We've been asked for a crop-spraying quadcopter by a farm machinery dealer who equips spraying contractors. Their crews work small and sloping fields where a tractor can't go, driving from field to field in a pickup. They'd take 500 a year. They want to sell it at about 9,000 euros with one battery, so it has to leave here for about 4,500. We're a machining shop with a small moulding room. Thick mouldings sink on our press, and we have no unscrewing moulds, so any thread in plastic gets cut on a lathe.

It has to carry 30 litres, say 30 kg, and weigh 29.5 kg ready to fill with the battery in, since two people lift it off the truck. The crews' chargers are for 51.8 V packs. Give it at least six minutes in the air from a full start, and 1.6 times its full weight in thrust for gusts. It should spray up to 8 litres a minute, the same dose left and right, with droplet size changed from the handset. It must hold its height over the crop and see obstacles ahead. The filling opening should be at least 80 mm, so a hose and hand strainer go in.

Folded, it must be under a metre wide, and one person should fold it without tools or unplugging anything. A motor or spray unit that fails in the field has to be changed with hand keys, no soldering. A short circuit in the spraying gear must not bring it down. Expect sun, dust, crop chemicals, a hose-down every evening and some hard landings with a full tank.

# The design

**1. What a full take-off asks**

I allow 32 kg for the aircraft and 30 kg for the liquid. 62 kg × 9.81 / 4 = 152 N a rotor in hover. For a hard landing I take 3 g on two feet: 62 × 9.81 × 3 / 2 = 912 N a foot.

**2. Rotors large enough for six minutes**

- Propellers are 1,072 mm across. Hover takes 6.7 N m at 2,650 rpm, or 1.86 kW a rotor, and about 180 A from the battery in all.
- A 23 Ah pack used to 80 % gives 23 × 0.8 × 60 / 180 = 6.1 minutes. Hover power rises as the diameter falls, so 800 mm propellers would draw about 241 A and last 4.6 minutes.
- A 28 Ah pack would last 7.5 minutes, but it weighs 9.3 kg. I allow 1.5 kg of that for case, circuit and plug, which don't shrink, so the 23 Ah pack comes to 1.5 + 7.8 × 23 / 28 = 7.9 kg. Full thrust takes about 450 A, so the pack is bought for 500 A over ten seconds, like its socket.
- Rotor axes lie 1,444 mm apart across and 1,236 mm fore and aft, which leaves 164 mm between the nearer discs.
- The motors drive directly: 7 N m rated, 12 N m peak. At the peak a rotor gives 274 N, 1.8 times the hover thrust.

**3. Thirty litres through the frame**

A tank slung under the frame would need legs about 170 mm longer. Instead it drops through a ladder frame and its shoulder rests on the side rails. It holds roughly 23 litres below the rails' top and 12 above.

The battery sits behind it. Full, 30 kg × 80 mm forward stands against 7.9 kg × 179 mm behind, which moves the balance only 16 mm. With the tank empty the battery alone pulls it about 45 mm to the rear, but the rotors then carry only half the weight.

The rails and cross beams are 25.4 × 50.8 × 2 mm box tube in 6061-T6. Welding would soften the temper at the corners, so milled plugs are bonded and screwed in. One root fitting serves all four corners, so 2,000 alike are made a year on one set of fixtures. That and stock tube serve the price.

**4. Arms that fold past each other**

- Folding straight down fails: the arm is 633 mm from hinge to rotor and sits 407 mm above the ground. Folding flat makes the two arms of a side collide. So each hinge axis is rolled 14°. One arm folds downward and the other upward, through 108°, and they cross beside the tank.
- At full thrust the hinge sees 274 N × 0.633 m = 173 N m, about 160 after the arm's own weight. A toggle clamp holds one side of a joint, but this moment reverses on the ground. A threaded sleeve, M55 × 3, draws the faces together all round. It pulls 160 / 0.046 = 3.5 kN, and the 8 mm pin only carries the folding arm.
- Between four and five turns free the sleeve, and it then slides clear. A spring leaf stops it from backing off.
- The arm is carbon tube, 41.3 mm with a 1.6 mm wall. At the outer screw holes it sees about 91 MPa, even if the plug inside carried nothing. The holes' notch comes on top, so a drilled tube has to be bent to failure before release. Aluminium of the same size would weigh 333 g against 190 g.

**5. Blades from a press that can't mould thick**

4,000 blades a year are too many to lay up by hand at this price. They are glass-filled nylon, moulded as a core and then a skin. The 12 mm eye becomes a 4 mm core with 4 mm over each face.

At full thrust a blade pulls 5.2 kN. On its 10 × 12 mm bronze bush that is 43 MPa. The nylon eye, 2 × 9 × 12 mm, sees 24 MPa before its bore's notch; creep and fatigue there are still to be worked out.

**6. The same dose, in the droplet size asked for**

With pressure nozzles, droplet size changes with flow. A 57 mm spinning disc under each motor sets it by speed. At 2 l/min and 10,000 rpm it needs 0.033 kg/s × 1,047 rad/s × (0.0285 m)² = 0.028 N m, against 0.05 rated. A fixed tube feeds it through the motor's hollow shaft.

Two bought pumps of 5 l/min each serve one pair of arms, front and rear. A 1.6 mm orifice in each branch drops about 3.2 bar at 2 l/min. That outweighs differences between the left and right hoses, but at 0.3 l/min it is only 0.07 bar, so the dose needs testing there too.

**7. Power that survives a sprayer fault**

- The pumps and disc motors have their own 20 A fuse and trunk cable, and run at about 11 A. The flow meter takes 12 V from the flight supply, through a current-limited output of the CAN hub.
- Two fused 12 V converters feed the flight electronics, and either can carry them alone. A third feeds the camera and obstacle radar.
- The motor branches have no fuses, because a blown one would drop the aircraft. The battery's own protection circuit and fuse cut a dead short, but pass 500 A for ten seconds, which would burn a 10 AWG lead. Heavier leads or slow branch fuses must be worked out before release.
- Leads run inside the rails and through lined holes beside the hinge pins. A loose coil in each arm gives the 45 mm that folding takes.
- Motor, controller and disc motor each have a plug at the arm's end.

**8. Legs for a full landing**

Skids are 22.2 × 1.6 mm aluminium tube. If one foot carried its 912 N alone, the knee would see about 170 MPa, against 240 at yield in T6. The tube is therefore bent in the softer T4 temper and then aged to T6.

**Making**

- Rails and beams: sawn and drilled in jigs, so the round holes run square to the faces. The beams' hose slots are milled.
- Root fittings, knuckles, hubs and clamps: milled or turned 6061. The clamps start as extruded profile, so their section is constant.
- Motor bells, bases and atomizer bodies: turned. The bell's magnet seat and shaft bore are cut in one chucking, and so are the base's bearing seat and pilot.
- Tank: HDPE, rotationally moulded. The tool suits 500 a year, and the shape needs draft and an even wall.
- Necks and caps: threads cut on the lathe. The necks are welded into the tank.
- Covers in ASA for sunlight, trays in glass-filled nylon: moulded with draft. The covers' openings reach the rim, so that no slides are needed. Over the tail cover's two rear screw bosses the top slopes down to 14 mm above their feet, so their pilot holes are 11 mm deep; the 20 mm of the others would break through.
- Brackets and catches: laser-cut, with one bend each.
- Bought: battery, motor windings and magnets, controllers, pumps, disc motors, radars, camera, flight electronics, arm tubes, connectors.

**Assembly**

1. Bond and screw the frame, with both trays and the middle beam.
2. Fit hose tees, skids, cross bars, arm clips and battery guides.
3. Pot the power module on the bench, then fit it and the nose electronics.
4. Pin each knuckle, slide on its sleeve, fit the catch, then push on the finished arm, bonded and screwed.
5. Lower in the tank with its cock, filter and meter. Screw it to the middle beam and add the pumps.
6. Fit covers, propellers and battery.

For service, the propeller comes off whole by four screws. The atomizer comes off by two set screws, its plug and its hose.

**Check against the brief**

- 30 litres: met, about 35 to the brim.
- 29.5 kg ready to fill: missed. I estimate 31.3 kg, which is within the 32 kg I allowed for. Before release at least 1.8 kg must come out of the milled and turned aluminium, with its strength worked out again.
- 51.8 V: met, 14 cells.
- Six minutes: 6.1 worked out with the tank full throughout, to be tested.
- Thrust 1.6 times weight: 1.8 worked out, to be tested.
- 8 l/min: the pumps are rated for 10 l/min at 6 bar, and the orifices take 3.2 bar. To be tested with hoses and valves, as are even dose, droplet size and its setting from the handset.
- Height and obstacle sensing: a radar for each is fitted, to be tested.
- Filling opening: met, 92 mm.
- Folded width: met, about 870 mm over the atomizers of the upper arms. Folding needs no tools or unplugging, but the lower arm of each side must go first. Whether one person manages it is to be tried.
- Field changes without soldering: met, the atomizer as above and the motor by four screws from below and its plug.
- Sprayer short circuit: the separate fuse and the hub's current limits are there to contain it, to be tested.
- Sun, dust, chemicals, washing and hard landings: to be tested.
- 4,500 euros: not costed; parts and hours must be priced before release. Stock tube, the shared root fitting and moulded blades serve it.

**Weak spots**

- Full hover uses 6.7 of the motor's 7 N m, and about 6.9 in front. It eases as the tank empties, but the windings' heat has to be measured in a hot hover.
- Warm, soaked blades may flutter from about 4,000 rpm, against 3,540 at full thrust. They need a spin test before release.
- The nose tray's first resonance is estimated at about 120 Hz. Blades pass at 88 Hz in hover but 118 Hz at full thrust, so the tray's webs must be deepened to lift it well clear, and this needs a shake test.
- The model still has the aluminium parts at their full weight.

design.py (build123d, millimetres) builds the pieces and their assembly, and ends with product, the parts list, where each made piece names the folder of its shop programs. Its other words: bodies: what moves as one, the first standing still; joins: how the copies of a body hold; joints: a tree, each at 0 in the pose drawn; stops: copies that meet at the end of a range; followers: pushed along until they touch; cables: drawn only; order: each copy with the way it comes from, and how far; show: about six seconds of the product at work; bends: pressed aside as the other moves; limbs: a latch, tab or flap that bends as part of its piece; carries: the load of its use; yearly: how many are made in a year; spec: the ratings, loads, sizes and flows of such a product; drives: what moves each axis; tools: tool points with their payload; balances: it walks, flies, swims or balances. Part 1 of 5:

FILE: design.py
"""Crop-spraying quadcopter, 30 litres: four folding arms, four rotors, four disc atomizers.

The nose points to -y, and +x is the aircraft's left side.
"""
import functools
from math import acos, atan, atan2, cos, degrees, hypot, pi, radians, sin, sqrt, tan

from build123d import *


# ---------------------------------------------------------------- main axes
ROTOR_X, ROTOR_Y = 722, 618
ARM_Z = 407
ARM_ANGLE = 31  # from the x axis, in plan
ARM_LENGTH = 633  # hinge to rotor
HINGE_X = ROTOR_X - ARM_LENGTH * cos(radians(ARM_ANGLE))
HINGE_Y = ROTOR_Y - ARM_LENGTH * sin(radians(ARM_ANGLE))
HINGE_ROLL = 14  # one arm of each side folds downward, the other upward
FOLD = 108
BLADE_FOLD = 90
CORNERS = [(1, 1), (1, -1), (-1, -1), (-1, 1)]  # rear left, front left, front right, rear right
PARKED = (129, 46, 122, 54)  # the propellers' angles from the x axis

# ---------------------------------------------------------------- frame
BOX_W, BOX_H, BOX_WALL, BOX_CORNER = 25.4, 50.8, 2, 1  # box tube of rails and cross beams
FRAME_TOP, FRAME_BOTTOM = ARM_Z + BOX_H / 2, ARM_Z - BOX_H / 2
RAIL_X, RAIL_END = 142, 232
RAIL_IN, RAIL_OUT = RAIL_X - BOX_W / 2, RAIL_X + BOX_W / 2
BEAM_Y, BEAM_END = 282, 104
BEAM_FACE = BEAM_Y + BOX_W / 2
PLUG_LENGTH, PLUG_PLAY = 30, 0.3  # the root fittings' plugs, bonded and screwed into the box tubes
PLUG_SCREW_AT, SCREW_Z = 14, 16.5  # from the tube's end, and above and below its middle
DUCT_D, DUCT_DEEP = 18, 72  # cable way through each plug
BEAM_PORT_X, BEAM_PORT_Z, BEAM_PORT_D = 44, 6, 25  # cable holes toward the bays
SOCKET_SCREW_X, HOSE_TEE_SCREW_X, HOSE_TEE_SCREW_Y, NOSE_HALF = 28, 13, 6.4, 38  # battery socket, hose tees, the battery's plug
HOSE_SLOT_X, HOSE_SLOT = 48, (44, 15)  # in the beams' undersides
MID_Y, MID_T, MID_H = 96.7, 9.53, 46  # the middle beam's front face, thickness and height
MID_WINDOWS, MID_WINDOW = (-84, 0, 84), (56, 28)
TANK_SCREWS = [(x, z) for x in (44, -44) for z in (10, -10)]
CLIP_Y, CLIP_T, CLIP_SCREWS = 150, 12, (-19, 19)
RIVET_HOLE, RIVET_HEAD_T = 6, 1  # M4 rivet nuts in the box tubes' walls
GUIDE_SCREW_Z = 18

# ---------------------------------------------------------------- arm hinge, in the hinge's own frame (x along the arm)
HINGE_D, HINGE_PLAY, SPIGOT = 50, 0.1, 25
# The lock sleeve is a union nut: its thread runs on the root fitting, and its flange draws the knuckle's collar, so that the hinge's faces are pressed together.
# Under the arm's moment (82 N m in hover, 160 at full thrust) the faces push and the sleeve pulls with 1.8 and 3.5 kN, 46 apart; the pin only carries the folding arm.
LOCK_D, LOCK_PITCH, LOCK_THREAD, LOCK_RELIEF = 55, 3, (-20.5, -8.5), 50.5
SPIGOT_BLANK, LOCK_LAND = LOCK_D + 0.6, 1  # a land of the milled blank keeps the lathe's tools off the shoulder
PIN_D, PIN_SEAT, PIN_LENGTH, PIN_Y = 8, 7.98, 35, -14
BUSH_D, BUSH_LENGTH = 10, 10
LUG_R, LUG_FILLET, LUG_ROOM, TONGUE = 8, 6.5, 13.5, 2 * BUSH_LENGTH
HINGE_BORE, HINGE_BORE_Y = 22, 7
JUNCTION_AT, JUNCTION_D = (134, 265), 22  # where the cable ways meet
GUARD_WAY, GUARD_NOSE, GUARD_WALL, GUARD_KEY = 14, 2.5, 2, 4  # a nylon post covers the inside of that bend; it faces that way and stands so far past the hole's middle
GUARD_TOP, GUARD_SEAT, GUARD_GRIP = 17, 11, 0.35  # its thin collar is pressed in above the ducts; the post reaches as far below them
SHOULDER_SIDES = (-34, 28)
KNUCKLE_COLLAR, KNUCKLE_D, KNUCKLE_END, KNUCKLE_PLUG_END, KNUCKLE_BORE, KNUCKLE_BORE_END, KNUCKLE_LAP = 20, 45, 70, 117, 25, 22, 8
LINER_D, LINER_BORE, LINER_LENGTH, LINER_AT = 23, 20.4, 12, (-26, 0.5)  # a nylon liner in each half's cable way
SLEEVE_D, SLEEVE_LENGTH, SLEEVE_THREAD, SLEEVE_RELIEF, SLEEVE_TRAVEL = 60, 57, 14, 4.5, 43
SLEEVE_BORE, FLANGE_BORE, SLEEVE_MOUTH = 50.2, KNUCKLE_D + 0.3, 3 - SPIGOT  # the mouth stays short of the shoulder, so that only the flange seats
SLEEVE_FLUTES, FLUTE_R, FLUTE_DEEP, FLUTE_CUT = 12, 6.35, 1.2, 30
CATCH_T, CATCH_W, CATCH_ANGLE, CATCH_BEND, CATCH_PRESS = 0.61, 9, 10, 2.5, 6  # a leaf springs up behind the sleeve once it is home, and a thumb presses it down by 6 degrees
CATCH_TIP, CATCH_ROOT, CATCH_SCREW, CATCH_FLOOR = SLEEVE_MOUTH + SLEEVE_LENGTH + 0.2, 60, 65, 19.5
TUBE_D, TUBE_WALL, TUBE_PAST = 41.275, 1.6, 55  # it ends 55 past the rotor
TUBE_SCREW_X = (SLEEVE_MOUTH + SLEEVE_LENGTH + SLEEVE_TRAVEL + 4.25, 107)  # the first heads are the sleeve's stop

# ---------------------------------------------------------------- arm tip, from where the rotor's axis crosses the arm's
SADDLE_LENGTH, SADDLE_TOP, SADDLE_PLATE, SADDLE_GAP = 84, 27, 7, 1
SADDLE_HALF, EAR_HALF, EAR_T, CAP_EAR_T = 35, 33, 9, 7
WINDOW_X, WINDOW_W = 18.5, 13
CLAMP_SCREWS = [(x, y) for x in (-33.5, 33.5) for y in (-28, 28)]
MOTOR_SCREWS = [(x, y) for x in (-WINDOW_X, WINDOW_X) for y in (-28, 28)]
STALK_SCREWS = [(x, y) for x in (-17, 17) for y in (-16, 16)]
ESC_X, ESC_LENGTH, ESC_HALF, ESC_FOOT, ESC_TOP, ESC_FINS = -122, 90, 33, 19, 51, 8
PHASE_D = 4.4  # the motor's 12 AWG leads lie on the saddle, shut in by the motor's base
ESC_GLAND_Z = SADDLE_TOP + PHASE_D / 2
STRAP_TOP, STRAP_FOOT, STRAP_EAR, STRAP_WALL, STRAP_EYE = 56, 30, 6, 3.4, 14
STRAP_SCREWS = [(x, y) for x in (-19, 19) for y in (-28.5, 28.5)]
LEAD_HOLE, STALK_HOLE = 20, 14  # in the tube, under the controller and over the stalk
LEAD_BUSH_Z, LEAD_BUSH_H = 15.5, 8
DOWEL_X, DOWEL_D, DOWEL_SEAT, DOWEL_LENGTH = 33.5, 4, 3.98, 8  # a dowel in the saddle sets the rotor's axis upright on the tube
TUBE_CAP_D, TUBE_CAP_FROM, TUBE_CAP_END, TUBE_CAP_LOBE = 47, 43, 62, (24, 40)

# ---------------------------------------------------------------- motor
BASE_D, BASE_SEAT, BASE_TOP, BASE_PILOT = 106, 84, 33, 34
POST_D, POST_SEAT, POST_TOP = 36, 42, 55.5
BEARING_ID, BEARING_OD, BEARING_W, BEARING_Z = 12, 28, 8, (31.5, 46)  # 6001
JOURNAL, BEARING_SEAT = BEARING_ID + 0.01, BEARING_OD - 0.01  # k5 and K7
CIRCLIP_D, CIRCLIP_T = 29.4, 1.2  # DIN 472, 28
STATOR_D, STATOR_Z, STATOR_H, STATOR_SLOTS, WINDING = 95, 35.5, 20, 36, 2
AIR_GAP, MAGNET_T, MAGNETS, YOKE_D = 0.5, 2, 40, 103
BELL_D, BELL_FOOT, BELL_ROOF, BELL_TOP, PAD_D, PAD_TOP = BASE_D, BASE_TOP + 1, 59, 62, 44, 66
VENTS, VENT_H, VENT_CUTTER, VENT_REACH = 16, 3, 20, 48
SHAFT_SEAT, SHAFT_HEAD, SHAFT_HEAD_H = 14, 18, 3

# ---------------------------------------------------------------- propeller
PIVOT_R, PIVOT_D, PIVOT_SEAT, BLADE_EYE, BLADE_ROOT_T = 36, 10, 10.03, 16, 12
# A blade pulls 5.2 kN at full thrust: 43 MPa on its solid bronze bush, 105 at the edges in fast flight, and 150 MPa of bending in its class 12.9 bolt
BLADE_BUSH = 14
HUB_T, HUB_DROP, HUB_END, HUB_PLATE_T = 12.7, 3.3, 16, 3.04
HUB_SCREWS = [(x, y) for x in (-11, 11) for y in (-11, 11)]  # four M4 on a circle of 31
PTFE_T, WAVE_T, WAVE_PRESS = 0.8, 0.55, 0.2
PILLAR_FROM, PILLAR_HALF = 15, 12
PILLAR_H = BLADE_ROOT_T + 2 * PTFE_T + WAVE_T
HUB_TOP = PAD_TOP + HUB_T
BLADE_Z = HUB_TOP + PTFE_T + BLADE_ROOT_T / 2
SHOULDER_LENGTHS = {6: 16, 10: 20}  # ISO 7379: the battery latch's screw and the blades' bolts
# station, leading edge, trailing edge, thickness, edge thickness, pitch angle, camber, rise
BLADE_ROWS = [(18, BLADE_EYE, -BLADE_EYE, BLADE_ROOT_T, BLADE_ROOT_T, 0, 0, 0), (30, 16.5, -18, 11, 9, 3, 0.1, 0), (44, 18, -27, 9.6, 4.6, 9, 0.6, 0),
              (60, 20, -40, 9, 1.8, 13, 1.6, 0), (80, 22, -47, 9, 1, 15, 2.4, 0), (110, 22.5, -46, 9, 0.9, 14.5, 2.6, 0.2),
              (160, 22, -43, 9, 0.9, 13, 2.6, 0.6), (220, 21, -39, 8.7, 0.9, 11, 2.4, 1.2), (290, 19, -36, 7.8, 0.9, 9, 2.1, 2),
              (380, 15.8, -29.8, 6, 0.9, 7.2, 1.6, 3.3), (425, 14, -27, 4.9, 0.9, 6.5, 1.4, 4), (466, 11, -24, 3.7, 0.9, 6, 1.1, 4.7),
              (488, 6, -22, 2.7, 0.9, 6, 0.8, 5.1), (500, -2, -19, 1.6, 0.9, 6, 0.4, 5.3)]
# The aerofoil's thickness along its chord: deep for stiffness in twist, and with its mass at 35 to 38 % of the chord.
# Worked out for glass-filled nylon, flutter begins at 4300 to 5900 rpm when it is moist, and at about 4000 when it is warm and soaked; full thrust is 3540
CHORD, SWELL = (0, 0.04, 0.12, 0.25, 0.5, 0.75, 1), (0, 0.68, 0.98, 0.98, 0.5, 0.12, 0)
# The blade is moulded solid in two shots, a core and then its skin, so that neither is thick enough to sink
CORE_T, CORE_EDGE, CORE_EYE, CORE_SHARES, SKIN, GATE_FLAT = 4, 1.5, 12.8, (0, 0.25, 0.6, 1), 2, 0.2
CORE_SPANS = [(0.1, 0.9), (0.09, 0.91), (0.07, 0.92), (0.06, 0.62), (0.05, 0.56), (0.05, 0.56), (0.05, 0.56), (0.06, 0.54), (0.06, 0.52), (0.07, 0.45), (0.1, 0.38)]  # along each row's chord
CORE_PEGS, PEG_D, PEG_AT = (4, 6, 7, 8, 9), 3, 0.25  # at these rows pegs hold the core in the middle of the second mould

# ---------------------------------------------------------------- atomizer, z from the arm's axis
STALK_PAD_T, STALK_SPACER_T, FLANGE_D, FLANGE_T, FLANGE_BOSS, FLANGE_FOOT = 2.5, 2, 55, 5, 39, -54
FLANGE_TOP = -SADDLE_TOP - STALK_SPACER_T
STALK_D, STALK_BORE, STALK_SEAT, STALK_THREAD, STALK_ENDS = 17.462, 12.7, 17, 16, (16.5, 7)  # the upper end is a plain spigot, the lower M16 x 1
STALK_GROOVE_D, STALK_GROOVE_W, STALK_GROOVE_Z, STALK_SET_ANGLES = 16.2, 4.2, -45, (90, 180)  # two set screws hold the spigot, so that hose and lead are never twisted
CONE_TOP, CONE_NECK, CONE_D, CONE_FOOT = -122, 21, 37, -142
BODY_D, BODY_THREAD, BODY_TOP, BODY_FLOOR = 35, 34, -136, -174  # M34 x 1
FLARE_FROM, FLARE_D, FLARE_RIM, FLARE_FOOT, RECESS_TOP = -168, 76, -178, -183, -178
# The motor fills the body, and the liquid passes down its hollow shaft. Its rotor, 17 x 25, gives 0.05 N m at 4.4 kPa of shear; 2.5 l/min at 10000 rpm take 0.035.
SPINNER_D, SPINNER_LENGTH, SPINNER_COVER, SPINNER_SHAFT, SPINNER_BORE, SPINNER_SCREW_Y, SPINNER_FLAT = 30, 40, 5, 8, 5, 11, 3.5
SEAL_D, SEAL_T = 14, 3
FEED_D, FEED_WALL, FEED_FOOT, FEED_TOP = 4, 0.4, -187.5, -52
DISC_HUB_D, DISC_HUB_H, DISC_SET_Z, DISC_SCREW_Y = 30.9, 6, -184.4, 10
ORIFICE_D, ORIFICE_T, ORIFICE_AT = 1.6, 3, 4  # one in each outlet of the hose tees: 0.07 bar at 0.3 l/min and 5 bar at 2.5, so that left and right get the same dose
DISC_D, DISC_FOOT, DISC_T, VANES, VANE_H, DISC_EYE, DISC_RING_T = 57, -192, 2, 16, 3, 34, 1.6

# ---------------------------------------------------------------- landing gear
SKID_D, SKID_WALL, SKID_BEND = 22.225, 1.6, 45
LEG_TOP, LEG_LEAN = (145, 266), 11  # the legs lean outward, and fore and aft, by that angle
KNEE_Z, PAD_R, PAD_LENGTH = 122, 22, 36
FOOT_Y, HEEL_Y, TOE_Y, ARCH_Y, ARCH_Z = 225, 290, 178, 96, 109
SOCKET_D, SOCKET_FLATS, SOCKET_LENGTH, SOCKET_FLANGE, SOCKET_FLOOR = 31, 29, 36, 10, 7
SOCKET_EAR, SOCKET_EAR_T, SOCKET_BOLT = 21.2, 6, 24
BAR_D, BAR_WALL, BAR_Z = 14.287, 1.2, 184
TEE_WALL, TEE_ALONG, TEE_REACH, TEE_GAP, TEE_LUG = 3, 25, 48, 0.4, 4
TEE_BOLTS = [(24, 17), (18, -17)]
RADAR_CLAMP_X = 33

# ---------------------------------------------------------------- tank and caps
TANK_WALL, TANK_DRAFT, TANK_EDGE = 3, 1, 10
SHOULDER_PLAN = [(110, -276), (172, -165), (172, 112)]  # half outlines, front to rear
WELL_PLAN = [(94, -262), (126, -212), (126, 96)]
TANK_TOP, TANK_CREST, TANK_BROW, TANK_CHIN = 552, -130, (-244, 532), 486
TANK_CROWN = [(70, -90, 552), (150, -100, 538), (150, 100, 546)]
TANK_BAND = [(172, -165, 516), (172, 112, 524), (148, 112, 546)]  # the chamfer along the top
TANK_CORNER = [(172, -165, 516), (110, -276, 500), (146, -165, 540)]
WELL_FLOOR, WELL_EDGE = (144, 164), 16  # front, rear
GRIP_Y, GRIP_LENGTH, GRIP_HIGH, GRIP_DEEP = -35, 120, 26, 10
TANK_SEAM = FRAME_TOP + GRIP_HIGH + 1
FILLER_AT, FILLER_TILT, FILLER_NECK = (105, -32, 571), 12, 110
VENT_AT, SMALL_NECK = (-76, -70, 571), 54
OUTLET_AT = (0, -180, 127)
CAP_H, CAP_WALL, GASKET_T = 18, 2.8, 2
CAP_STOCK, GASKET_GROOVE, GASKET_LIP = 2.4, 2.25, 1  # the gasket is wider than the thread, and snaps into a groove behind it
NECK_H, NECK_LIP, NECK_SPIGOT, NECK_PITCH = 16, 9, 13, 3  # under the caps
NECK_THREAD, CAP_THREAD, CAP_RELIEF, THREAD_LEAD = (-NECK_H, -2), (-13.5, -3.5), -3.5, 1  # below the mouth; a chamfer starts each thread
BEAD_AT, BEAD_W, BEAD_H = 6, 0.6, 1  # a narrow bead on each mouth lets a hand squeeze the gasket
PAD_RIM, PAD_DEEP, PAD_DRAFT = 5, 30, 15
PUMP_Z, PUMP_PORT_X = 283, 97
PUMP_SCREWS = [(x, z) for x in (16, 68) for z in (-32, 32)]
FILTER_AT, FILTER_SCREWS, METER_AT, METER_SCREWS = (-10, -20), [(25, -7), (-25, -7)], (58, -105), [(28, 0), (-28, 0)]  # under the tank

# ---------------------------------------------------------------- covers and trays
COVER_WALL, COVER_DRAFT, COVER_FOOT, COVER_EDGE, COVER_BLEND = 2.5, 1.5, 384, 8, 4
NOSE_PLAN = [(133, -381), (175, -330), (175, -246)]
NOSE_TOP, NOSE_SHOULDER = 483, (146, 456)  # the top falls from x = 146 to that height at the side
NOSE_BEVEL = (18, 11)  # along the front edge of the top: so far back, and so far down
CREST_HALF, CREST_FRONT, CREST_TOP = 55, -397, 503
BUMP_D, BUMP_TOP_D, BUMP_TOP = 50, 32, 495
CAMERA_Z, CAMERA_W, CAMERA_H, CAMERA_FRONT = 403, 90, 36, -416
ARM_NOTCH, ARM_NOTCH_TOP = 31, 447
TAIL_PLAN = [(125, 247), (125, 362), (104, 388)]
TAIL_TOP, TAIL_FALL = 473, (318, 448)  # the top falls from y = 318 to that height at the back
TAIL_NOTCH = (254, 304, 457)
TRAY_T, TRAY_RIB, TRAY_FLOOR, TRAY_BACK = 2.5, 1.6, 385, 98
NOSE_TRAY, NOSE_TOWERS, NOSE_TOWER_TOP = (122, 369.5), [(110, 360), (143, 342)], 454  # a driver reaches them past the pumps and legs
TAIL_TRAY, TAIL_TOWERS, TAIL_TOWER_TOP = (120, 366), [(108, 352), (108, 316)], 447
TOWER_D, TOWER_TOP_D, COVER_BOSS = 16, 13.4, 6
WALL_ROOT, RIB_ROOT = 1.2, 0.6  # radii in the inside corners of the trays and the power case

# ---------------------------------------------------------------- battery and electrics
BATTERY_HALF, BATTERY_Y, BATTERY_Z = 108, (116, 242), (208, 468)
RIB_Y, RIB_W, RIB_OUT = 180, 20, 116
GUIDE_TOP = 438
LUG_T, LATCH_X, LATCH_Y, LATCH_HALF, LATCH_HUB = 8, 120.5, 153, 7, 11
LATCH_OPEN, LATCH_TRACK, LATCH_STOP, LATCH_NOSE = 90, 7.5, 45, 0.2  # under its hub a pin runs in a groove, and a ball plunger clicks into two dimples
PLUNGER_D, PLUNGER_LENGTH, PLUNGER_BALL, PLUNGER_STROKE = 6, 7, 5, 1.5
# The power module: board and bus bars lie on pegs in a closed case and are potted on the bench; every lead unplugs or unbolts, and the fuses stand out of the resin
CASE_Y, CASE_ROOM, CASE_WALL, CASE_FLOOR, CASE_TOP, POTTING_TOP, BOSS_TOP = 339, (86, 34), 2, 387.5, 403, 402, 391  # its middle; half width and half depth inside
CASE_SCREW_X, CASE_SCREW_Y, CASE_EAR, CASE_CORNER = 93, 23, 5.5, 2
PEG_HOLE, PEG_PLAY = 3.2, 0.4  # the pegs only keep board and bars in place until the resin has set
BOARD_SIZE, BOARD_AT, BOARD_HOLES = (88, 64), (-41, CASE_Y), (40.5, 28)
BOARD_IN, FUSE_X, FUSE_ROWS, FUSE_PINS, PORT_ROW = (37.5, 21), 24, (9, -6, -21), 8, 24  # the supply's two links; the converters' fuses; the row of the sprayer's fuse and the sockets
BOARD_PORTS = {"Sprayer": (-1, (15, 9, 15)), "Flight": (-18, (15, 10, 15)), "Data": (-31.5, (10, 8, 15))}  # each socket's x, and its width, length and height
SPRAY_PITCH = 6
BUS_SIZE, BUS_X, BUS_GAP = (67, 26, 3.04), 51.5, 3
BUS_SOCKET, BUS_SOCKETS_X, BUS_POLES = (11.4, 26, 13), (55, 43, 79, 67), 14  # one for each corner, across both bars
POST_X, POST_Y, POST_SPIGOT, POST_H, LUG_REACH = 27, 11, 8, 11, 13  # the battery's two terminals
RADIO_AT, RADIO_STUD, RADIO_H = [(88, -362), (-95, 342)], 6, 64  # two dipoles, one upright under the nose cover and one hanging under the tail, see all round the frame

SPOT_D, LEAD_IN = 9.525, 0.5  # spot faces, and the chamfer at a seat's mouth
PITCH = {2.5: 0.45, 3: 0.5, 4: 0.7, 5: 0.8, 6: 1, 8: 1.25}
UP, DOWN = Vector(0, 0, 1), Vector(0, 0, -1)
EAST, NORTH = Vector(1, 0, 0), Vector(0, 1, 0)
FOOTED = (Align.CENTER, Align.CENTER, Align.MIN)


# ================================================================ sketches and features that many pieces use
def both_sides(half):
    """A closed outline from its half at +x."""
    return [*half, *((-p[0], *p[1:]) for p in reversed(half))]


def mirrored(half):
    """The points at +x and their twins at -x."""
    return [(s * x, y) for s in (1, -1) for x, y in half]


def polar(r, angle):
    return r * cos(radians(angle)), r * sin(radians(angle))


def outline(points, plane=Plane.XY):
    """A polygon's face; a third number rounds that corner."""
    with BuildSketch() as sketch:
        with BuildLine():
            Polyline(*(p[:2] for p in points), close=True)
        make_face()
        for p in points:
            if len(p) > 2:
                fillet(sketch.vertices().sort_by_distance((*p[:2], 0))[0], p[2])
    return plane * sketch.face()


def pad(face, way, mode=Mode.ADD):
    """Extrudes a face along a vector."""
    extrude(face, amount=Vector(way).length, dir=Vector(way).normalized(), mode=mode)


def tapered(face, way, draft):
    """A block on a face that narrows along a vector."""
    plane = Plane(face.center(), z_dir=way)
    base = plane.to_local_coords(face)
    with BuildPart() as part:
        extrude(base if base.normal_at().Z > 0 else -base, amount=Vector(way).length, taper=draft)
    return plane * (part.part if part.part.center().Z > 0 else part.part.mirror(Plane.XY))


def block(xs, ys, zs, mode=Mode.ADD):
    with Locations((min(xs), min(ys), min(zs))):
        Box(*(max(v) - min(v) for v in (xs, ys, zs)), align=Align.MIN, mode=mode)


def rod(at, along, d, length, mode=Mode.ADD, end_d=None):
    """A cylinder, or a cone if end_d is given."""
    with Locations(Plane(at, z_dir=along)):
        if end_d is None:
            Cylinder(d / 2, length, align=FOOTED, mode=mode)
        else:
            Cone(d / 2, end_d / 2, length, align=FOOTED, mode=mode)


def bore(at, along, d, length, end_d=None):
    rod(at, along, d, length, Mode.SUBTRACT, end_d)


def lead_in(at, along, d):
    """Chamfers the mouth of a bore."""
    bore(at, along, d + 2 * LEAD_IN, 2 * LEAD_IN, d - 2 * LEAD_IN)


def turned(profile, mode=Mode.ADD):
    """Revolves a profile of (radius, z) about the z axis."""
    revolve(outline(profile, Plane.XZ), Axis.Z, mode=mode)


def trim(a, b, c):
    """Takes off what lies above the plane through three points."""
    normal = (Vector(b) - Vector(a)).cross(Vector(c) - Vector(a))
    split(bisect_by=Plane(a, z_dir=normal if normal.Z > 0 else -normal), keep=Keep.BOTTOM)


def softened(solid, radius, inset=0):
    """A faceted body with all its edges rounded, or the face that lies so far inside it."""
    with BuildPart() as part:
        add(solid)
        offset(amount=-radius, kind=Kind.INTERSECTION)
        offset(amount=radius - inset, kind=Kind.ARC)
    return part.part


def hole(at, along, d, depth):
    return {"at": tuple(Vector(at)), "along": tuple(Vector(along)), "d": d, "depth": depth}


def tapped(at, along, size, depth, through=False):
    """A tapped hole, with its thread so deep; a blind one is drilled three pitches deeper."""
    core = round(size - PITCH[size], 2)
    return {**hole(at, along, core, depth + (0 if through else 3 * PITCH[size])), "tap": size, "tap_depth": depth, "through": through}


def drill(holes):
    for h in holes:
        bore(h["at"], h["along"], h["d"], h["depth"])
        if "tap" in h:
            bore(h["at"], h["along"], h["tap"], h["tap_depth"])


def ring(inside, outside, height):
    with BuildPart() as part:
        Cylinder(outside / 2, height, align=FOOTED)
        bore((0, 0, 0), UP, inside, height)
    return part.part


def facing(at, way):
    """The place of a piece whose +z points that way."""
    return Plane(at, z_dir=way).location


# ================================================================ frames of the four corners
HINGE = Location((HINGE_X, HINGE_Y, 0), (0, 0, ARM_ANGLE)) * Rot(-HINGE_ROLL, 0, 0)  # in the root fitting
FITTINGS = [Location((0, 0, ARM_Z), turn) for turn in ((0, 0, 0), (180, 0, 0), (0, 0, 180), (0, 180, 0))]
HINGES = [fitting * HINGE for fitting in FITTINGS]
ARMS = [Location((sx * HINGE_X, sy * HINGE_Y, ARM_Z), (0, 0, sy * (90 - sx * (90 - ARM_ANGLE)))) for sx, sy in CORNERS]
TIPS = [arm * Pos(ARM_LENGTH, 0, 0) for arm in ARMS]
ROTORS = [Location((sx * ROTOR_X, sy * ROTOR_Y, ARM_Z), (0, 0, angle)) for (sx, sy), angle in zip(CORNERS, PARKED)]
PIVOTS = [rotor * Rot(0, 0, side) * Pos(PIVOT_R, 0, 0) for rotor in ROTORS for side in (0, 180)]
ENDS = [Location(), Rot(0, 0, 180)]  # rear, front


def point(frame, *at):
    return (frame * Pos(*at)).position


def way(frame, *direction):
    return point(frame, *direction) - frame.position


# ================================================================ frame
PLUG_W, PLUG_H = BOX_W - 2 * BOX_WALL - PLUG_PLAY, BOX_H - 2 * BOX_WALL - PLUG_PLAY
LEG_SCREWS = [(LEG_TOP[0] + x, LEG_TOP[1] + y) for x, y in (polar(SOCKET_EAR, 135), polar(SOCKET_EAR, -45))]
MID_SCREW_Y = MID_Y + MID_T / 2
RAIL_HOLES = [  # x is outward; the right rail is the left one turned over
    *(hole((BOX_W / 2, y, z), -EAST, 6.6, 4) for y in (RAIL_END - PLUG_SCREW_AT, PLUG_SCREW_AT - RAIL_END) for z in (SCREW_Z, -SCREW_Z)),
    *(hole((BOX_W / 2, y, z), -EAST, RIVET_HOLE, 5) for y, z in ((s * CLIP_Y, s * z) for s in (1, -1) for z in CLIP_SCREWS)),
    *(hole((BOX_W / 2, MID_SCREW_Y, z), -EAST, 10, 6) for z in (SCREW_Z, -SCREW_Z)),
    *(hole((-BOX_W / 2, MID_SCREW_Y, z), EAST, 5.5, 5) for z in (SCREW_Z, -SCREW_Z)),
    *(hole((-BOX_W / 2, RIB_Y, z), EAST, RIVET_HOLE, 5) for z in (GUIDE_SCREW_Z, -GUIDE_SCREW_Z))]
BEAM_HOLES = [  # x is toward the bay
    *(hole((BOX_W / 2, y, z), -EAST, 6.6, 5) for y in (BEAM_END - PLUG_SCREW_AT, PLUG_SCREW_AT - BEAM_END) for z in (SCREW_Z, -SCREW_Z)),
    *(hole((BOX_W / 2, y, BEAM_PORT_Z), -EAST, BEAM_PORT_D, 10) for y in (BEAM_PORT_X, -BEAM_PORT_X)),
    *(hole((0, y, BOX_H / 2), DOWN, RIVET_HOLE, 5) for y in (SOCKET_SCREW_X, -SOCKET_SCREW_X)),
    *(hole((HOSE_TEE_SCREW_Y, y, -BOX_H / 2), UP, RIVET_HOLE, 5) for y in (HOSE_TEE_SCREW_X, -HOSE_TEE_SCREW_X))]


def box_tube(half_length):
    pad(outline(both_sides([(BOX_W / 2, z, BOX_CORNER) for z in (-BOX_H / 2, BOX_H / 2)]), Plane.XZ.offset(half_length)), NORTH * 2 * half_length)
    block((BOX_WALL - BOX_W / 2, BOX_W / 2 - BOX_WALL), (-half_length, half_length), (BOX_WALL - BOX_H / 2, BOX_H / 2 - BOX_WALL), Mode.SUBTRACT)


def make_side_rail():
    with BuildPart() as part:
        box_tube(RAIL_END)
        drill(RAIL_HOLES)
    return part.part


def make_cross_beam():
    with BuildPart() as part:
        box_tube(BEAM_END)
        drill(BEAM_HOLES)
        with BuildSketch(Plane.XY.offset(-BOX_H / 2)):
            with Locations((0, HOSE_SLOT_X), (0, -HOSE_SLOT_X)):
                SlotOverall(*HOSE_SLOT, rotation=90)
        extrude(amount=BOX_WALL, mode=Mode.SUBTRACT)
    return part.part


MID_HOLES = [*(tapped((s * RAIL_IN, y, MID_T / 2), EAST * -s, 5, 12) for s in (1, -1) for y in (SCREW_Z, -SCREW_Z)),
             *(hole((x, z, MID_T), DOWN, 6, MID_T + 3) for x, z in TANK_SCREWS)]


def make_middle_beam():
    with BuildPart() as part:
        with BuildSketch():
            Rectangle(2 * RAIL_IN, MID_H)
            with Locations(*((x, 0) for x in MID_WINDOWS)):
                RectangleRounded(*MID_WINDOW, 8, mode=Mode.SUBTRACT)
        extrude(amount=MID_T)
        drill(MID_HOLES)
    return part.part


def fold_cheek(side):
    """One half of the hinge in plan: flat face, round lug, and the bevel that meets the other half's when folded."""
    bevel = polar(60, -FOLD / 2)
    with BuildSketch() as sketch:
        add(outline([(0, 40), (0, PIN_Y), (-side * bevel[1], PIN_Y - bevel[0]), (side * 150, PIN_Y - bevel[0]), (side * 150, 40)]))
        with Locations((0, PIN_Y)):
            Circle(LUG_R)
        fillet([v for v in sketch.vertices() if abs(hypot(v.X, v.Y - PIN_Y) - LUG_R) < 0.01 and side * v.X > -0.01], LUG_FILLET)
    return Pos(0, 0, -HINGE_D) * sketch.face()


def lug_room(z0, z1):
    bore((0, PIN_Y, z0), UP, 2 * LUG_ROOM, z1 - z0)


PLUG_OUT, PLUG_FACE = RAIL_OUT - BOX_WALL, BEAM_FACE - BOX_WALL
SHOULDER_ENDS = [tuple(point(Location((HINGE_X, HINGE_Y, 0), (0, 0, ARM_ANGLE)), -SPIGOT, y, 0))[:2] for y in SHOULDER_SIDES]
FITTING_PLAN = [(PLUG_OUT - PLUG_W, RAIL_END - PLUG_LENGTH, 1.5), (PLUG_OUT, RAIL_END - PLUG_LENGTH, 1.5), (PLUG_OUT, RAIL_END + 4.5, 7),
                (*SHOULDER_ENDS[0], 2), SHOULDER_ENDS[1], (BEAM_END + 24, PLUG_FACE, 7), (BEAM_END - PLUG_LENGTH, PLUG_FACE, 1.5),
                (BEAM_END - PLUG_LENGTH, PLUG_FACE - PLUG_W, 1.5), (BEAM_END + 8, PLUG_FACE - PLUG_W, 7), (PLUG_OUT - PLUG_W, RAIL_END + 11, 7)]
FITTING_HOLES = [
    hole((RAIL_X, RAIL_END - PLUG_LENGTH, 0), NORTH, DUCT_D, DUCT_DEEP), hole((BEAM_END - PLUG_LENGTH, BEAM_Y, 0), EAST, DUCT_D, DUCT_DEEP),
    *(tapped((PLUG_OUT, RAIL_END - PLUG_SCREW_AT, z), -EAST, 6, 14) for z in (SCREW_Z, -SCREW_Z)),
    *(tapped((BEAM_END - PLUG_SCREW_AT, PLUG_FACE, z), -NORTH, 6, 14) for z in (SCREW_Z, -SCREW_Z)),
    *(tapped((x, y, s * BOX_H / 2), DOWN * s, 5, 10) for x, y in LEG_SCREWS for s in (1, -1))]
FORK, HINGE_BORE_END, PIN_FLAT = TONGUE + 0.2, -52, 17
PLUG_STEPS = [outline([(0, 0), (x, 0), (x, y), (0, y)]) for x, y in ((HINGE_X + HINGE_D, RAIL_END), (BEAM_END, HINGE_Y + HINGE_D))]  # where the plugs lie in the tubes
PLUG_LEAD = 1
PLUG_ENDS = [Plane((RAIL_X, RAIL_END - PLUG_LENGTH, 0), x_dir=NORTH, z_dir=EAST), Plane((BEAM_END - PLUG_LENGTH, BEAM_Y, 0), x_dir=EAST, z_dir=-NORTH)]  # x runs into the plug, y up
GUARD_KEYWAYS = [hole(Vector(*JUNCTION_AT, s * BOX_H / 2) + (*polar(JUNCTION_D / 2, GUARD_WAY), 0), DOWN * s, GUARD_KEY, BOX_H / 2 - GUARD_SEAT) for s in (1, -1)]


def plunger_seat(nose, out):
    """The hole of a ball plunger whose nose lies there; it starts a little above."""
    return {**hole(Vector(nose) + Vector(out), -Vector(out), PLUNGER_D - 0.02, PLUNGER_LENGTH + 1), "reamed": True}


SPIGOT_R = (HINGE_D - HINGE_PLAY) / 2
SPIGOT_PROFILE = [(SPIGOT_R, LUG_R), (SPIGOT_R, LOCK_THREAD[1] + LOCK_D / 2 - SPIGOT_R), (LOCK_D / 2, LOCK_THREAD[1]), (LOCK_D / 2, LOCK_THREAD[0]),
                  (LOCK_RELIEF / 2, LOCK_THREAD[0]), (LOCK_RELIEF / 2, LOCK_LAND - SPIGOT), (SPIGOT_BLANK / 2, LOCK_LAND - SPIGOT), (SPIGOT_BLANK / 2, -SPIGOT)]


def make_root_fitting():
    """A corner of the frame: plugs for a rail and a cross beam, and the hinge's fork with the lock's thread. One piece serves all four corners."""
    with BuildPart() as fork:
        revolve(outline([(LUG_R, 0), *((x, r) for r, x in SPIGOT_PROFILE), (-SPIGOT, 0)]), Axis.X)
        pad(fold_cheek(-1), UP * 2 * HINGE_D, Mode.INTERSECT)
        block((-LUG_ROOM, LUG_R), (-HINGE_D, HINGE_BORE_Y), (-FORK / 2, FORK / 2), Mode.SUBTRACT)
        bore((0, PIN_Y, -HINGE_D / 2), UP, PIN_SEAT, HINGE_D)
        bore((0, PIN_Y, PIN_FLAT), UP, SPOT_D, HINGE_D)
        lead_in((0, PIN_Y, PIN_FLAT), DOWN, PIN_SEAT)
    with BuildPart() as part:
        pad(outline(FITTING_PLAN, Plane.XY.offset(-BOX_H / 2)), UP * BOX_H)
        for step in PLUG_STEPS:
            for s in (1, -1):
                pad(Pos(0, 0, s * PLUG_H / 2) * step, UP * s * BOX_H, Mode.SUBTRACT)
        for end in PLUG_ENDS:
            for s in (1, -1):
                wedge = outline([(-PLUG_LEAD, s * (PLUG_H / 2 - 2 * PLUG_LEAD)), (2 * PLUG_LEAD, s * (PLUG_H / 2 + PLUG_LEAD)), (-PLUG_LEAD, s * (PLUG_H / 2 + PLUG_LEAD))], end)
                extrude(wedge, amount=BOX_W / 2, both=True, mode=Mode.SUBTRACT)
        add(HINGE * fork.part)
        bore(point(HINGE, LINER_AT[0], HINGE_BORE_Y, 0), way(HINGE, 1, 0, 0), LINER_D, LUG_R - LINER_AT[0])
        bore(point(HINGE, HINGE_BORE_END, HINGE_BORE_Y, 0), way(HINGE, 1, 0, 0), HINGE_BORE, LUG_R - HINGE_BORE_END)
        bore((*JUNCTION_AT, -BOX_H / 2), UP, JUNCTION_D, BOX_H)
        drill([*FITTING_HOLES, *GUARD_KEYWAYS])
    return part.part


def guard_post(inset=0):
    """A rounded D, which fills the side of the junction that the leads bend round."""
    r = JUNCTION_D / 2 - 0.05
    with BuildSketch() as sketch:
        Circle(r - inset)
        with Locations((GUARD_NOSE - JUNCTION_D, 0)):
            Circle(JUNCTION_D - inset, mode=Mode.INTERSECT)
        fillet([v for v in sketch.vertices() if abs(v.Y) > 1], 3 - inset)
    return sketch.face()


def guard_hollow():
    return tapered(guard_post(GUARD_WALL), UP * (GUARD_TOP + GUARD_SEAT), 0.6)


def make_corner_guard():
    """Keeps the leads off the edges where the ducts break into the junction. z points down into the root fitting, and x is the way that the post faces."""
    post, hollow, high = tapered(guard_post(), UP * (GUARD_TOP + GUARD_SEAT), 0.6), guard_hollow(), GUARD_TOP - GUARD_SEAT
    with BuildPart() as part:
        rod((0, 0, 0), UP, JUNCTION_D + GUARD_GRIP, high, end_d=JUNCTION_D + 0.02)
        rod((JUNCTION_D / 2, 0, 0), UP, GUARD_KEY - 0.1, high, end_d=GUARD_KEY - 0.25)
        bore((0, 0, 0), UP, JUNCTION_D - 2 * GUARD_WALL - 0.5, high, JUNCTION_D - 2 * GUARD_WALL - 0.3)
        add(post)
        add(hollow, mode=Mode.SUBTRACT)
    return part.part


def folded(*at):
    """Where a point of the rear left arm lies when it is folded, in its root fitting's frame."""
    return point(HINGE * Pos(0, PIN_Y, 0) * Rot(0, 0, -FOLD) * Pos(0, -PIN_Y, 0), *at)


FOLDED_WAY = folded(1, 0, 0) - folded(0, 0, 0)
CRADLE = folded((CLIP_Y - folded(0, 0, 0).Y) / FOLDED_WAY.Y, 0, 0)
CRADLE_AT = (round(CRADLE.X - RAIL_OUT), round(CRADLE.Z))
CRADLE_R, CLIP_FOOT, CLIP_STEM, CLIP_ROOT, CLIP_HALF = 24.4, 8, 3, 13, 25  # the finger's root lies between the screws
BUMPER_AT, BUMPER_D, BUMPER_H, BUMPER_STEM = (CRADLE_AT[0] + 16, 10, 0), 12, 11.5, 5  # it stands 4 mm into the tube's way
CLIP_HOLES = [hole((CRADLE_AT[0] - 5, CLIP_SCREWS[1], 0), -EAST, 7.6, 45),  # the upper screw and its driver pass through the cradle
              *(hole((CLIP_FOOT, y, 0), -EAST, 4.5, CLIP_FOOT + 2) for y in CLIP_SCREWS), hole(BUMPER_AT, -NORTH, BUMPER_STEM, BUMPER_AT[1] - CLIP_STEM + 2)]


def make_arm_clip():
    """A finger on the rail; the folded arm rides over a rubber bumper into its cradle. x is outward, y is up."""
    (x, y), (nose, seat, _) = CRADLE_AT, BUMPER_AT
    with BuildPart() as part:
        with BuildSketch(Plane.XY.offset(-CLIP_T / 2)):
            add(outline([(RIVET_HEAD_T, -CLIP_HALF), (CLIP_FOOT, -CLIP_HALF, 2), (CLIP_FOOT, -CLIP_ROOT, 2), (nose - 6, CLIP_STEM), (nose + 7, CLIP_STEM, 2), (nose + 7, seat, 1), (nose - 10, seat),
                         (x - 10, y - 16), (x - 10, y + 4), (x - CRADLE_R - 5, y + 4, 2), (x - CRADLE_R - 14, CLIP_ROOT, 6), (CLIP_FOOT, CLIP_ROOT, 2), (CLIP_FOOT, CLIP_HALF, 2),
                         (RIVET_HEAD_T, CLIP_HALF), (RIVET_HEAD_T, CLIP_ROOT), (0, CLIP_ROOT), (0, -CLIP_ROOT), (RIVET_HEAD_T, -CLIP_ROOT)]))
            with Locations(CRADLE_AT):
                Circle(CRADLE_R, mode=Mode.SUBTRACT)
        extrude(amount=CLIP_T)
        drill(CLIP_HOLES)
    return part.part


# ================================================================ arm
TUBE_BORE = TUBE_D - 2 * TUBE_WALL
KNUCKLE_PLUG = TUBE_BORE - 0.3  # room for the tube's tolerance and the adhesive
KNUCKLE_PROFILE = [(SPIGOT_R, -LUG_R), (SPIGOT_R, KNUCKLE_COLLAR - 0.3), (SPIGOT_R - 0.3, KNUCKLE_COLLAR), (KNUCKLE_D / 2, KNUCKLE_COLLAR), (KNUCKLE_D / 2, KNUCKLE_END - 1),
                   (KNUCKLE_D / 2 - 1, KNUCKLE_END), (KNUCKLE_PLUG / 2, KNUCKLE_END), (KNUCKLE_PLUG / 2, KNUCKLE_PLUG_END - 1), (KNUCKLE_PLUG / 2 - 1, KNUCKLE_PLUG_END)]
TONGUE_LEAD = (135, 255)  # the arc of the tongue that enters the fork first is chamfered
KNUCKLE_HOLES = [*(tapped((x, 0, s * KNUCKLE_PLUG / 2), DOWN * s, 5, 8, True) for x in TUBE_SCREW_X for s in (1, -1)), tapped((CATCH_SCREW, CATCH_FLOOR, 0), -NORTH, 3, 8, True)]
CATCH_GROOVE = [(x, s * (CATCH_W / 2 + 0.2), 3.5) for x, s in ((CATCH_TIP - 4, -1), (KNUCKLE_END + 6, -1), (KNUCKLE_END + 6, 1), (CATCH_TIP - 4, 1))]


def make_arm_knuckle():
    """The hinge's moving half: tongue, collar for the lock sleeve, and plug for the tube."""
    with BuildPart() as part:
        revolve(outline([(-LUG_R, 0), *((x, r) for r, x in KNUCKLE_PROFILE), (KNUCKLE_PLUG_END, 0)]), Axis.X)
        pad(fold_cheek(1), UP * 2 * HINGE_D, Mode.INTERSECT)
        lug_room(TONGUE / 2, HINGE_D)
        lug_room(-HINGE_D, -TONGUE / 2)
        bore((0, PIN_Y, -HINGE_D / 2), UP, BUSH_D, HINGE_D)
        for s in (1, -1):
            lead_in((0, PIN_Y, s * TONGUE / 2), DOWN * s, BUSH_D)
            edge = outline([(LUG_R - LEAD_IN, s * TONGUE / 2), (LUG_R + LEAD_IN, s * TONGUE / 2), (LUG_R + LEAD_IN, s * (TONGUE / 2 - 2 * LEAD_IN))], Plane.XZ)
            revolve(Location((0, PIN_Y, 0), (0, 0, TONGUE_LEAD[0])) * edge, Axis((0, PIN_Y, 0), UP), TONGUE_LEAD[1] - TONGUE_LEAD[0], mode=Mode.SUBTRACT)
        bore((-LUG_R, HINGE_BORE_Y, 0), EAST, LINER_D, LUG_R + LINER_AT[1] + LINER_LENGTH)
        bore((KNUCKLE_BORE_END, 0, 0), EAST, KNUCKLE_BORE, KNUCKLE_PLUG_END)
        bore((-LUG_R, HINGE_BORE_Y, 0), EAST, HINGE_BORE, LUG_R + KNUCKLE_BORE_END + KNUCKLE_LAP)
        pad(outline(CATCH_GROOVE, Plane.XZ.offset(-CATCH_FLOOR)), NORTH * KNUCKLE_D, Mode.SUBTRACT)
        drill(KNUCKLE_HOLES)
    return part.part


SLEEVE_OUTSIDE = [(SLEEVE_D / 2 - 1, 0), (SLEEVE_D / 2 - 0.5, 0.5), (SLEEVE_D / 2 - 0.5, SLEEVE_THREAD - 1.5), (SLEEVE_D / 2, SLEEVE_THREAD - 1),
                  (SLEEVE_D / 2, SLEEVE_LENGTH - 1.5), (SLEEVE_D / 2 - 1.5, SLEEVE_LENGTH)]
SLEEVE_SEAT, SLEEVE_RELIEF_D = KNUCKLE_COLLAR - SLEEVE_MOUTH, LOCK_D + 0.4
SLEEVE_INSIDE = [(SLEEVE_BORE / 2 + LEAD_IN, SLEEVE_THREAD + SLEEVE_RELIEF), (SLEEVE_BORE / 2, SLEEVE_THREAD + SLEEVE_RELIEF + LEAD_IN), (SLEEVE_BORE / 2, SLEEVE_SEAT),
                 (FLANGE_BORE / 2 + 0.4, SLEEVE_SEAT), (FLANGE_BORE / 2, SLEEVE_SEAT + 0.4), (FLANGE_BORE / 2, SLEEVE_LENGTH)]


def make_lock_sleeve():
    """Slides on the knuckle, over the hinge and onto the root fitting's thread, until its flange seats on the knuckle's collar."""
    with BuildPart() as part:
        turned([*SLEEVE_OUTSIDE, *reversed(SLEEVE_INSIDE), (SLEEVE_RELIEF_D / 2, SLEEVE_THREAD + SLEEVE_RELIEF), (SLEEVE_RELIEF_D / 2, SLEEVE_THREAD), (LOCK_D / 2, SLEEVE_THREAD), (LOCK_D / 2, 0)])
        with BuildSketch(Plane.XY.offset(SLEEVE_LENGTH)):
            with PolarLocations(SLEEVE_D / 2 - FLUTE_DEEP + FLUTE_R, SLEEVE_FLUTES):
                Circle(FLUTE_R)
        extrude(amount=-FLUTE_CUT, mode=Mode.SUBTRACT)
    return part.part


CATCH_FOOT, CATCH_LEAF = KNUCKLE_END - 1 - CATCH_ROOT, (CATCH_ROOT - CATCH_TIP) / cos(radians(CATCH_ANGLE))


def make_lock_catch():
    """A leaf on the knuckle, x along the arm from its bend. The sleeve rides over it on the way in, and cannot run back until it is pressed down."""
    t, tip = CATCH_T, Vector(*polar(CATCH_LEAF, 180 - CATCH_ANGLE))
    face = tip + polar(t, 90 - CATCH_ANGLE)
    with BuildPart() as part:
        side = [(CATCH_FOOT, 0), (0, 0, CATCH_BEND + t), (tip.X, tip.Y), (face.X, face.Y), (t * tan(radians(CATCH_ANGLE / 2)), t, CATCH_BEND), (CATCH_FOOT, t)]
        pad(outline(side, Plane.XZ.offset(CATCH_W / 2)), NORTH * CATCH_W)
        bore((CATCH_SCREW - CATCH_ROOT, 0, 0), UP, 3.2, t)
    return part.part


TUBE_END = ARM_LENGTH + TUBE_PAST
ROLLED_UP = way(Rot(-HINGE_ROLL, 0, 0), 0, 0, 1)

TUBE_HOLES = [*(hole(EAST * x + ROLLED_UP * s * TUBE_D / 2, ROLLED_UP * -s, 5.5, 5) for x in TUBE_SCREW_X for s in (1, -1)),
              hole((ARM_LENGTH + ESC_X, 0, TUBE_D / 2), DOWN, LEAD_HOLE, 14), hole((ARM_LENGTH, 0, -TUBE_D / 2), UP, STALK_HOLE, 10),
              hole((ARM_LENGTH + DOWEL_X, 0, TUBE_D / 2), DOWN, DOWEL_D + 0.05, 4)]


def make_arm_tube():
    with BuildPart() as part:
        rod((KNUCKLE_END, 0, 0), EAST, TUBE_D, TUBE_END - KNUCKLE_END)
        bore((KNUCKLE_END, 0, 0), EAST, TUBE_BORE, TUBE_END - KNUCKLE_END)
        drill(TUBE_HOLES)
    return part.part


SADDLE_SIDE = [(EAR_HALF, SADDLE_GAP), (EAR_HALF, SADDLE_GAP + EAR_T, 1), (22.5, SADDLE_GAP + EAR_T, 1.5), (17, SADDLE_TOP - SADDLE_PLATE, 1.5),
               (SADDLE_HALF, SADDLE_TOP - SADDLE_PLATE, 1), (SADDLE_HALF, SADDLE_TOP, 1)]
CAP_SIDE = [(EAR_HALF, -SADDLE_GAP), (EAR_HALF, -SADDLE_GAP - CAP_EAR_T, 1), (23, -SADDLE_GAP - CAP_EAR_T, 0.5), (21, -SADDLE_TOP, 2)]
STRAP_UNDER = ESC_FOOT - SADDLE_GAP
STRAP_SIDE = [(ESC_HALF, STRAP_UNDER), (ESC_HALF, STRAP_UNDER - STRAP_EAR, 1), (TUBE_D / 2 + STRAP_WALL, STRAP_UNDER - STRAP_EAR, 0.5),
              (TUBE_D / 2 + STRAP_WALL, -TUBE_D / 2 - STRAP_WALL, TUBE_D / 2 + STRAP_WALL - 0.5)]
SADDLE_HOLES = [*(tapped((x, y, SADDLE_GAP), UP, 5, EAR_T, True) for x, y in CLAMP_SCREWS),
                *(hole((x, y, SADDLE_TOP), DOWN, 4.5, SADDLE_PLATE + 1) for x, y in MOTOR_SCREWS)]
CAP_HOLES = [*(hole((x, y, -SADDLE_GAP), DOWN, 5.5, CAP_EAR_T + 2) for x, y in CLAMP_SCREWS),
             *(tapped((x, y, -SADDLE_TOP), UP, 3, SADDLE_PLATE + 1, True) for x, y in STALK_SCREWS), hole((0, 0, -SADDLE_TOP), UP, STALK_HOLE, 12)]
STRAP_HOLES = [hole((x, y, STRAP_UNDER), DOWN, 4.5, STRAP_EAR + 1) for x, y in STRAP_SCREWS]


def clamp_half(side, up):
    """An extruded half of the motor clamp, with two windows that leave three bands round the tube."""
    pad(outline(both_sides(side), Plane.YZ.offset(-SADDLE_LENGTH / 2)), EAST * SADDLE_LENGTH)
    bore((-SADDLE_LENGTH, 0, 0), EAST, TUBE_D, 2 * SADDLE_LENGTH)
    for x in (WINDOW_X, -WINDOW_X):
        block((x - WINDOW_W / 2, x + WINDOW_W / 2), (-SADDLE_LENGTH, SADDLE_LENGTH), (0, up * (SADDLE_TOP - SADDLE_PLATE)), Mode.SUBTRACT)


def make_motor_saddle():
    with BuildPart() as part:
        clamp_half(SADDLE_SIDE, 1)
        bore((0, 0, SADDLE_TOP), DOWN, BASE_PILOT, PILOT_DEEP)
        bore((DOWEL_X, 0, SADDLE_TOP), DOWN, DOWEL_SEAT, SADDLE_PLATE + 1)
        drill(SADDLE_HOLES)
    return part.part


def make_saddle_cap():
    with BuildPart() as part:
        clamp_half(CAP_SIDE, -1)
        drill(CAP_HOLES)
    return part.part


STRAP_FLANK = both_sides([(STRAP_TOP / 2, STRAP_UNDER), (STRAP_TOP / 2, STRAP_UNDER - STRAP_EAR - 2), (STRAP_FOOT / 2, -TUBE_D / 2 - STRAP_WALL - 1)])
STRAP_EYE_Z = -4


def strap_section():
    with BuildSketch() as sketch:
        add(outline(both_sides(STRAP_SIDE)))
        Circle(TUBE_D / 2, mode=Mode.SUBTRACT)
        Rectangle(TUBE_D, STRAP_TOP, align=(Align.CENTER, Align.MIN), mode=Mode.SUBTRACT)
    return Plane.YZ.offset(-STRAP_TOP / 2) * sketch.face()


def make_controller_strap():
    """Goes round the tube and draws the speed controller down on it."""
    with BuildPart() as part:
        pad(strap_section(), EAST * STRAP_TOP)
        pad(outline(STRAP_FLANK, Plane.XZ.offset(ESC_HALF)), NORTH * 2 * ESC_HALF, Mode.INTERSECT)
        bore((0, -ESC_HALF, STRAP_EYE_Z), NORTH, STRAP_EYE, 2 * ESC_HALF)
        drill(STRAP_HOLES)
    return part.part


def tube_cap_tab():
    """The pull tab's underside."""
    width, drop = TUBE_CAP_LOBE
    return outline([(18, -width / 2), (drop, -width / 2 + 3, 5), (drop, width / 2 - 3, 5), (18, width / 2)], Plane.XY.offset(TUBE_CAP_TAB))


def tube_cap_skin():
    with BuildPart() as part:
        turned([(0, 0), (TUBE_CAP_D / 2 + 0.3, 0), (TUBE_CAP_D / 2, TUBE_CAP_END - TUBE_CAP_FROM, 4), (0, TUBE_CAP_END - TUBE_CAP_FROM)])
        add(tapered(tube_cap_tab(), UP * 3, 1))
    return part.part


TUBE_CAP_TAB = 11


def make_tube_cap():
    """Closes the arm's end; z is along the arm, and its pull tab hangs toward x."""
    with BuildPart() as part:
        add(tube_cap_skin())
        bore((0, 0, 0), UP, TUBE_D - 0.3, TUBE_PAST - TUBE_CAP_FROM, TUBE_D - 0.8)
        bore((0, 0, 0), UP, TUBE_D - 1.5, TUBE_CAP_END - TUBE_CAP_FROM - 2.5, TUBE_D - 2.5)
    return part.part


# ================================================================ motor
PILOT_H, PILOT_DEEP, LIP_D = 2, 3, 24
BEARING_TOP = BEARING_Z[1] + BEARING_W
BASE_OUTSIDE = [(BASE_PILOT / 2 - 0.5, SADDLE_TOP - PILOT_H), (BASE_PILOT / 2 - 0.03, SADDLE_TOP - PILOT_H + 0.5), (BASE_PILOT / 2 - 0.03, SADDLE_TOP),
                (BASE_SEAT / 2, SADDLE_TOP), (BASE_D / 2, BASE_TOP - 2), (BASE_D / 2, BASE_TOP - 0.4), (BASE_D / 2 - 0.4, BASE_TOP), (POST_SEAT / 2, BASE_TOP),
                (POST_SEAT / 2, STATOR_Z), (POST_D / 2 - 0.02, STATOR_Z), (POST_D / 2 - 0.02, POST_TOP - 0.5), (POST_D / 2 - 0.5, POST_TOP)]
BASE_INSIDE = [(BEARING_OD / 2 + 0.5, SADDLE_TOP - PILOT_H), (BEARING_SEAT / 2, SADDLE_TOP - PILOT_H + 0.5), (BEARING_SEAT / 2, BEARING_TOP), (LIP_D / 2, BEARING_TOP), (LIP_D / 2, POST_TOP)]
GROOVE_W = CIRCLIP_T + 0.1
BASE_HOLES = [*(tapped((x, y, SADDLE_TOP), UP, 4, BASE_TOP - SADDLE_TOP + 1, True) for x, y in MOTOR_SCREWS),
              *(hole((*polar(31, angle), SADDLE_TOP), UP, 12, BASE_TOP - SADDLE_TOP + 5) for angle in (-90, -28, 0, 28, 90))]  # these save weight
BASE_INLETS = [polar(45, angle) for angle in range(-140, 141, 20)]  # cooling air comes in here, and leaves by the bell's vents
LEAD_CHANNEL = [(-BASE_D, -14), (-25, -14, 4), (-25, 14, 4), (-BASE_D, 14)]  # its roof lies between the leads and the bell's rim
LEAD_WINDOW = [(-38, -14, 4), (-25, -14, 4), (-25, 14, 4), (-38, 14, 4)]


def make_motor_base():
    with BuildPart() as part:
        turned([*BASE_OUTSIDE, *reversed(BASE_INSIDE)])
        bore((0, 0, BEARING_Z[0]), DOWN, CIRCLIP_D, GROOVE_W)
        pad(outline(LEAD_CHANNEL, Plane.XY.offset(SADDLE_TOP)), UP * PHASE_D, Mode.SUBTRACT)
        pad(outline(LEAD_WINDOW, Plane.XY.offset(SADDLE_TOP)), UP * (BASE_TOP - SADDLE_TOP), Mode.SUBTRACT)
        for x, y in BASE_INLETS:
            bore((x, y, SADDLE_TOP), UP, SPOT_D, BASE_TOP - SADDLE_TOP)
        drill(BASE_HOLES)
    return part.part


SPACER_H = BEARING_Z[1] - BEARING_Z[0] - BEARING_W
SPACER, SHAFT_SPACER = (25, BEARING_OD - 0.1, SPACER_H), (BEARING_ID + 0.15, 15.5, SPACER_H)  # between the outer rings, and the inner ones


def make_bearing_spacer():
    return ring(*SPACER)


def make_shaft_spacer():
    return ring(*SHAFT_SPACER)


BELL_OUTSIDE = [(BELL_D / 2, BELL_FOOT), (BELL_D / 2, BELL_TOP - 1), (BELL_D / 2 - 1, BELL_TOP), (PAD_D / 2, BELL_TOP), (PAD_D / 2, PAD_TOP - 0.5), (PAD_D / 2 - 0.5, PAD_TOP)]
BELL_INSIDE = [(YOKE_D / 2 + 0.4, BELL_FOOT), (YOKE_D / 2, BELL_FOOT + 1), (YOKE_D / 2, STATOR_Z + STATOR_H), (YOKE_D / 2 - 1.5, STATOR_Z + STATOR_H), (YOKE_D / 2 - 1.5, BELL_ROOF),
               (SHAFT_SEAT / 2, BELL_ROOF), (SHAFT_SEAT / 2, PAD_TOP)]
BELL_HOLES = [tapped((x, y, PAD_TOP), DOWN, 4, PAD_TOP - BELL_ROOF + 1, True) for x, y in HUB_SCREWS]
VENT_Z = BELL_ROOF - VENT_H - 1


def make_motor_bell():
    with BuildPart() as part:
        turned([*BELL_OUTSIDE, *reversed(BELL_INSIDE)])
        with BuildSketch(Plane.XY.offset(VENT_Z)):
            with PolarLocations(VENT_REACH + VENT_CUTTER / 2, VENTS):
                Circle(VENT_CUTTER / 2)
        extrude(amount=VENT_H, mode=Mode.SUBTRACT)
        drill(BELL_HOLES)
    return part.part


SHAFT_FOOT = BEARING_Z[0] + 0.3  # short of the lower ring's face, so that the end screw clamps both rings
SHAFT_PROFILE = [(JOURNAL / 2 - 0.5, SHAFT_FOOT), (JOURNAL / 2, SHAFT_FOOT + 0.5), (JOURNAL / 2, BEARING_TOP), (SHAFT_SEAT / 2 - 0.1, BEARING_TOP),
                 (SHAFT_SEAT / 2 + 0.02, BEARING_TOP + 1), (SHAFT_SEAT / 2 + 0.02, PAD_TOP), (SHAFT_HEAD / 2 - 0.02, PAD_TOP), (SHAFT_HEAD / 2 - 0.02, PAD_TOP + SHAFT_HEAD_H - 0.5),
                 (SHAFT_HEAD / 2 - 0.5, PAD_TOP + SHAFT_HEAD_H)]
SHAFT_HOLE = tapped((0, 0, SHAFT_FOOT), UP, 5, 11)


def make_motor_shaft():
    """Its head takes the bell's lift, centres the propeller, and is shut in by the hub."""
    with BuildPart() as part:
        turned([(0, SHAFT_FOOT), *SHAFT_PROFILE, (0, PAD_TOP + SHAFT_HEAD_H)])
        drill([SHAFT_HOLE])
    return part.part
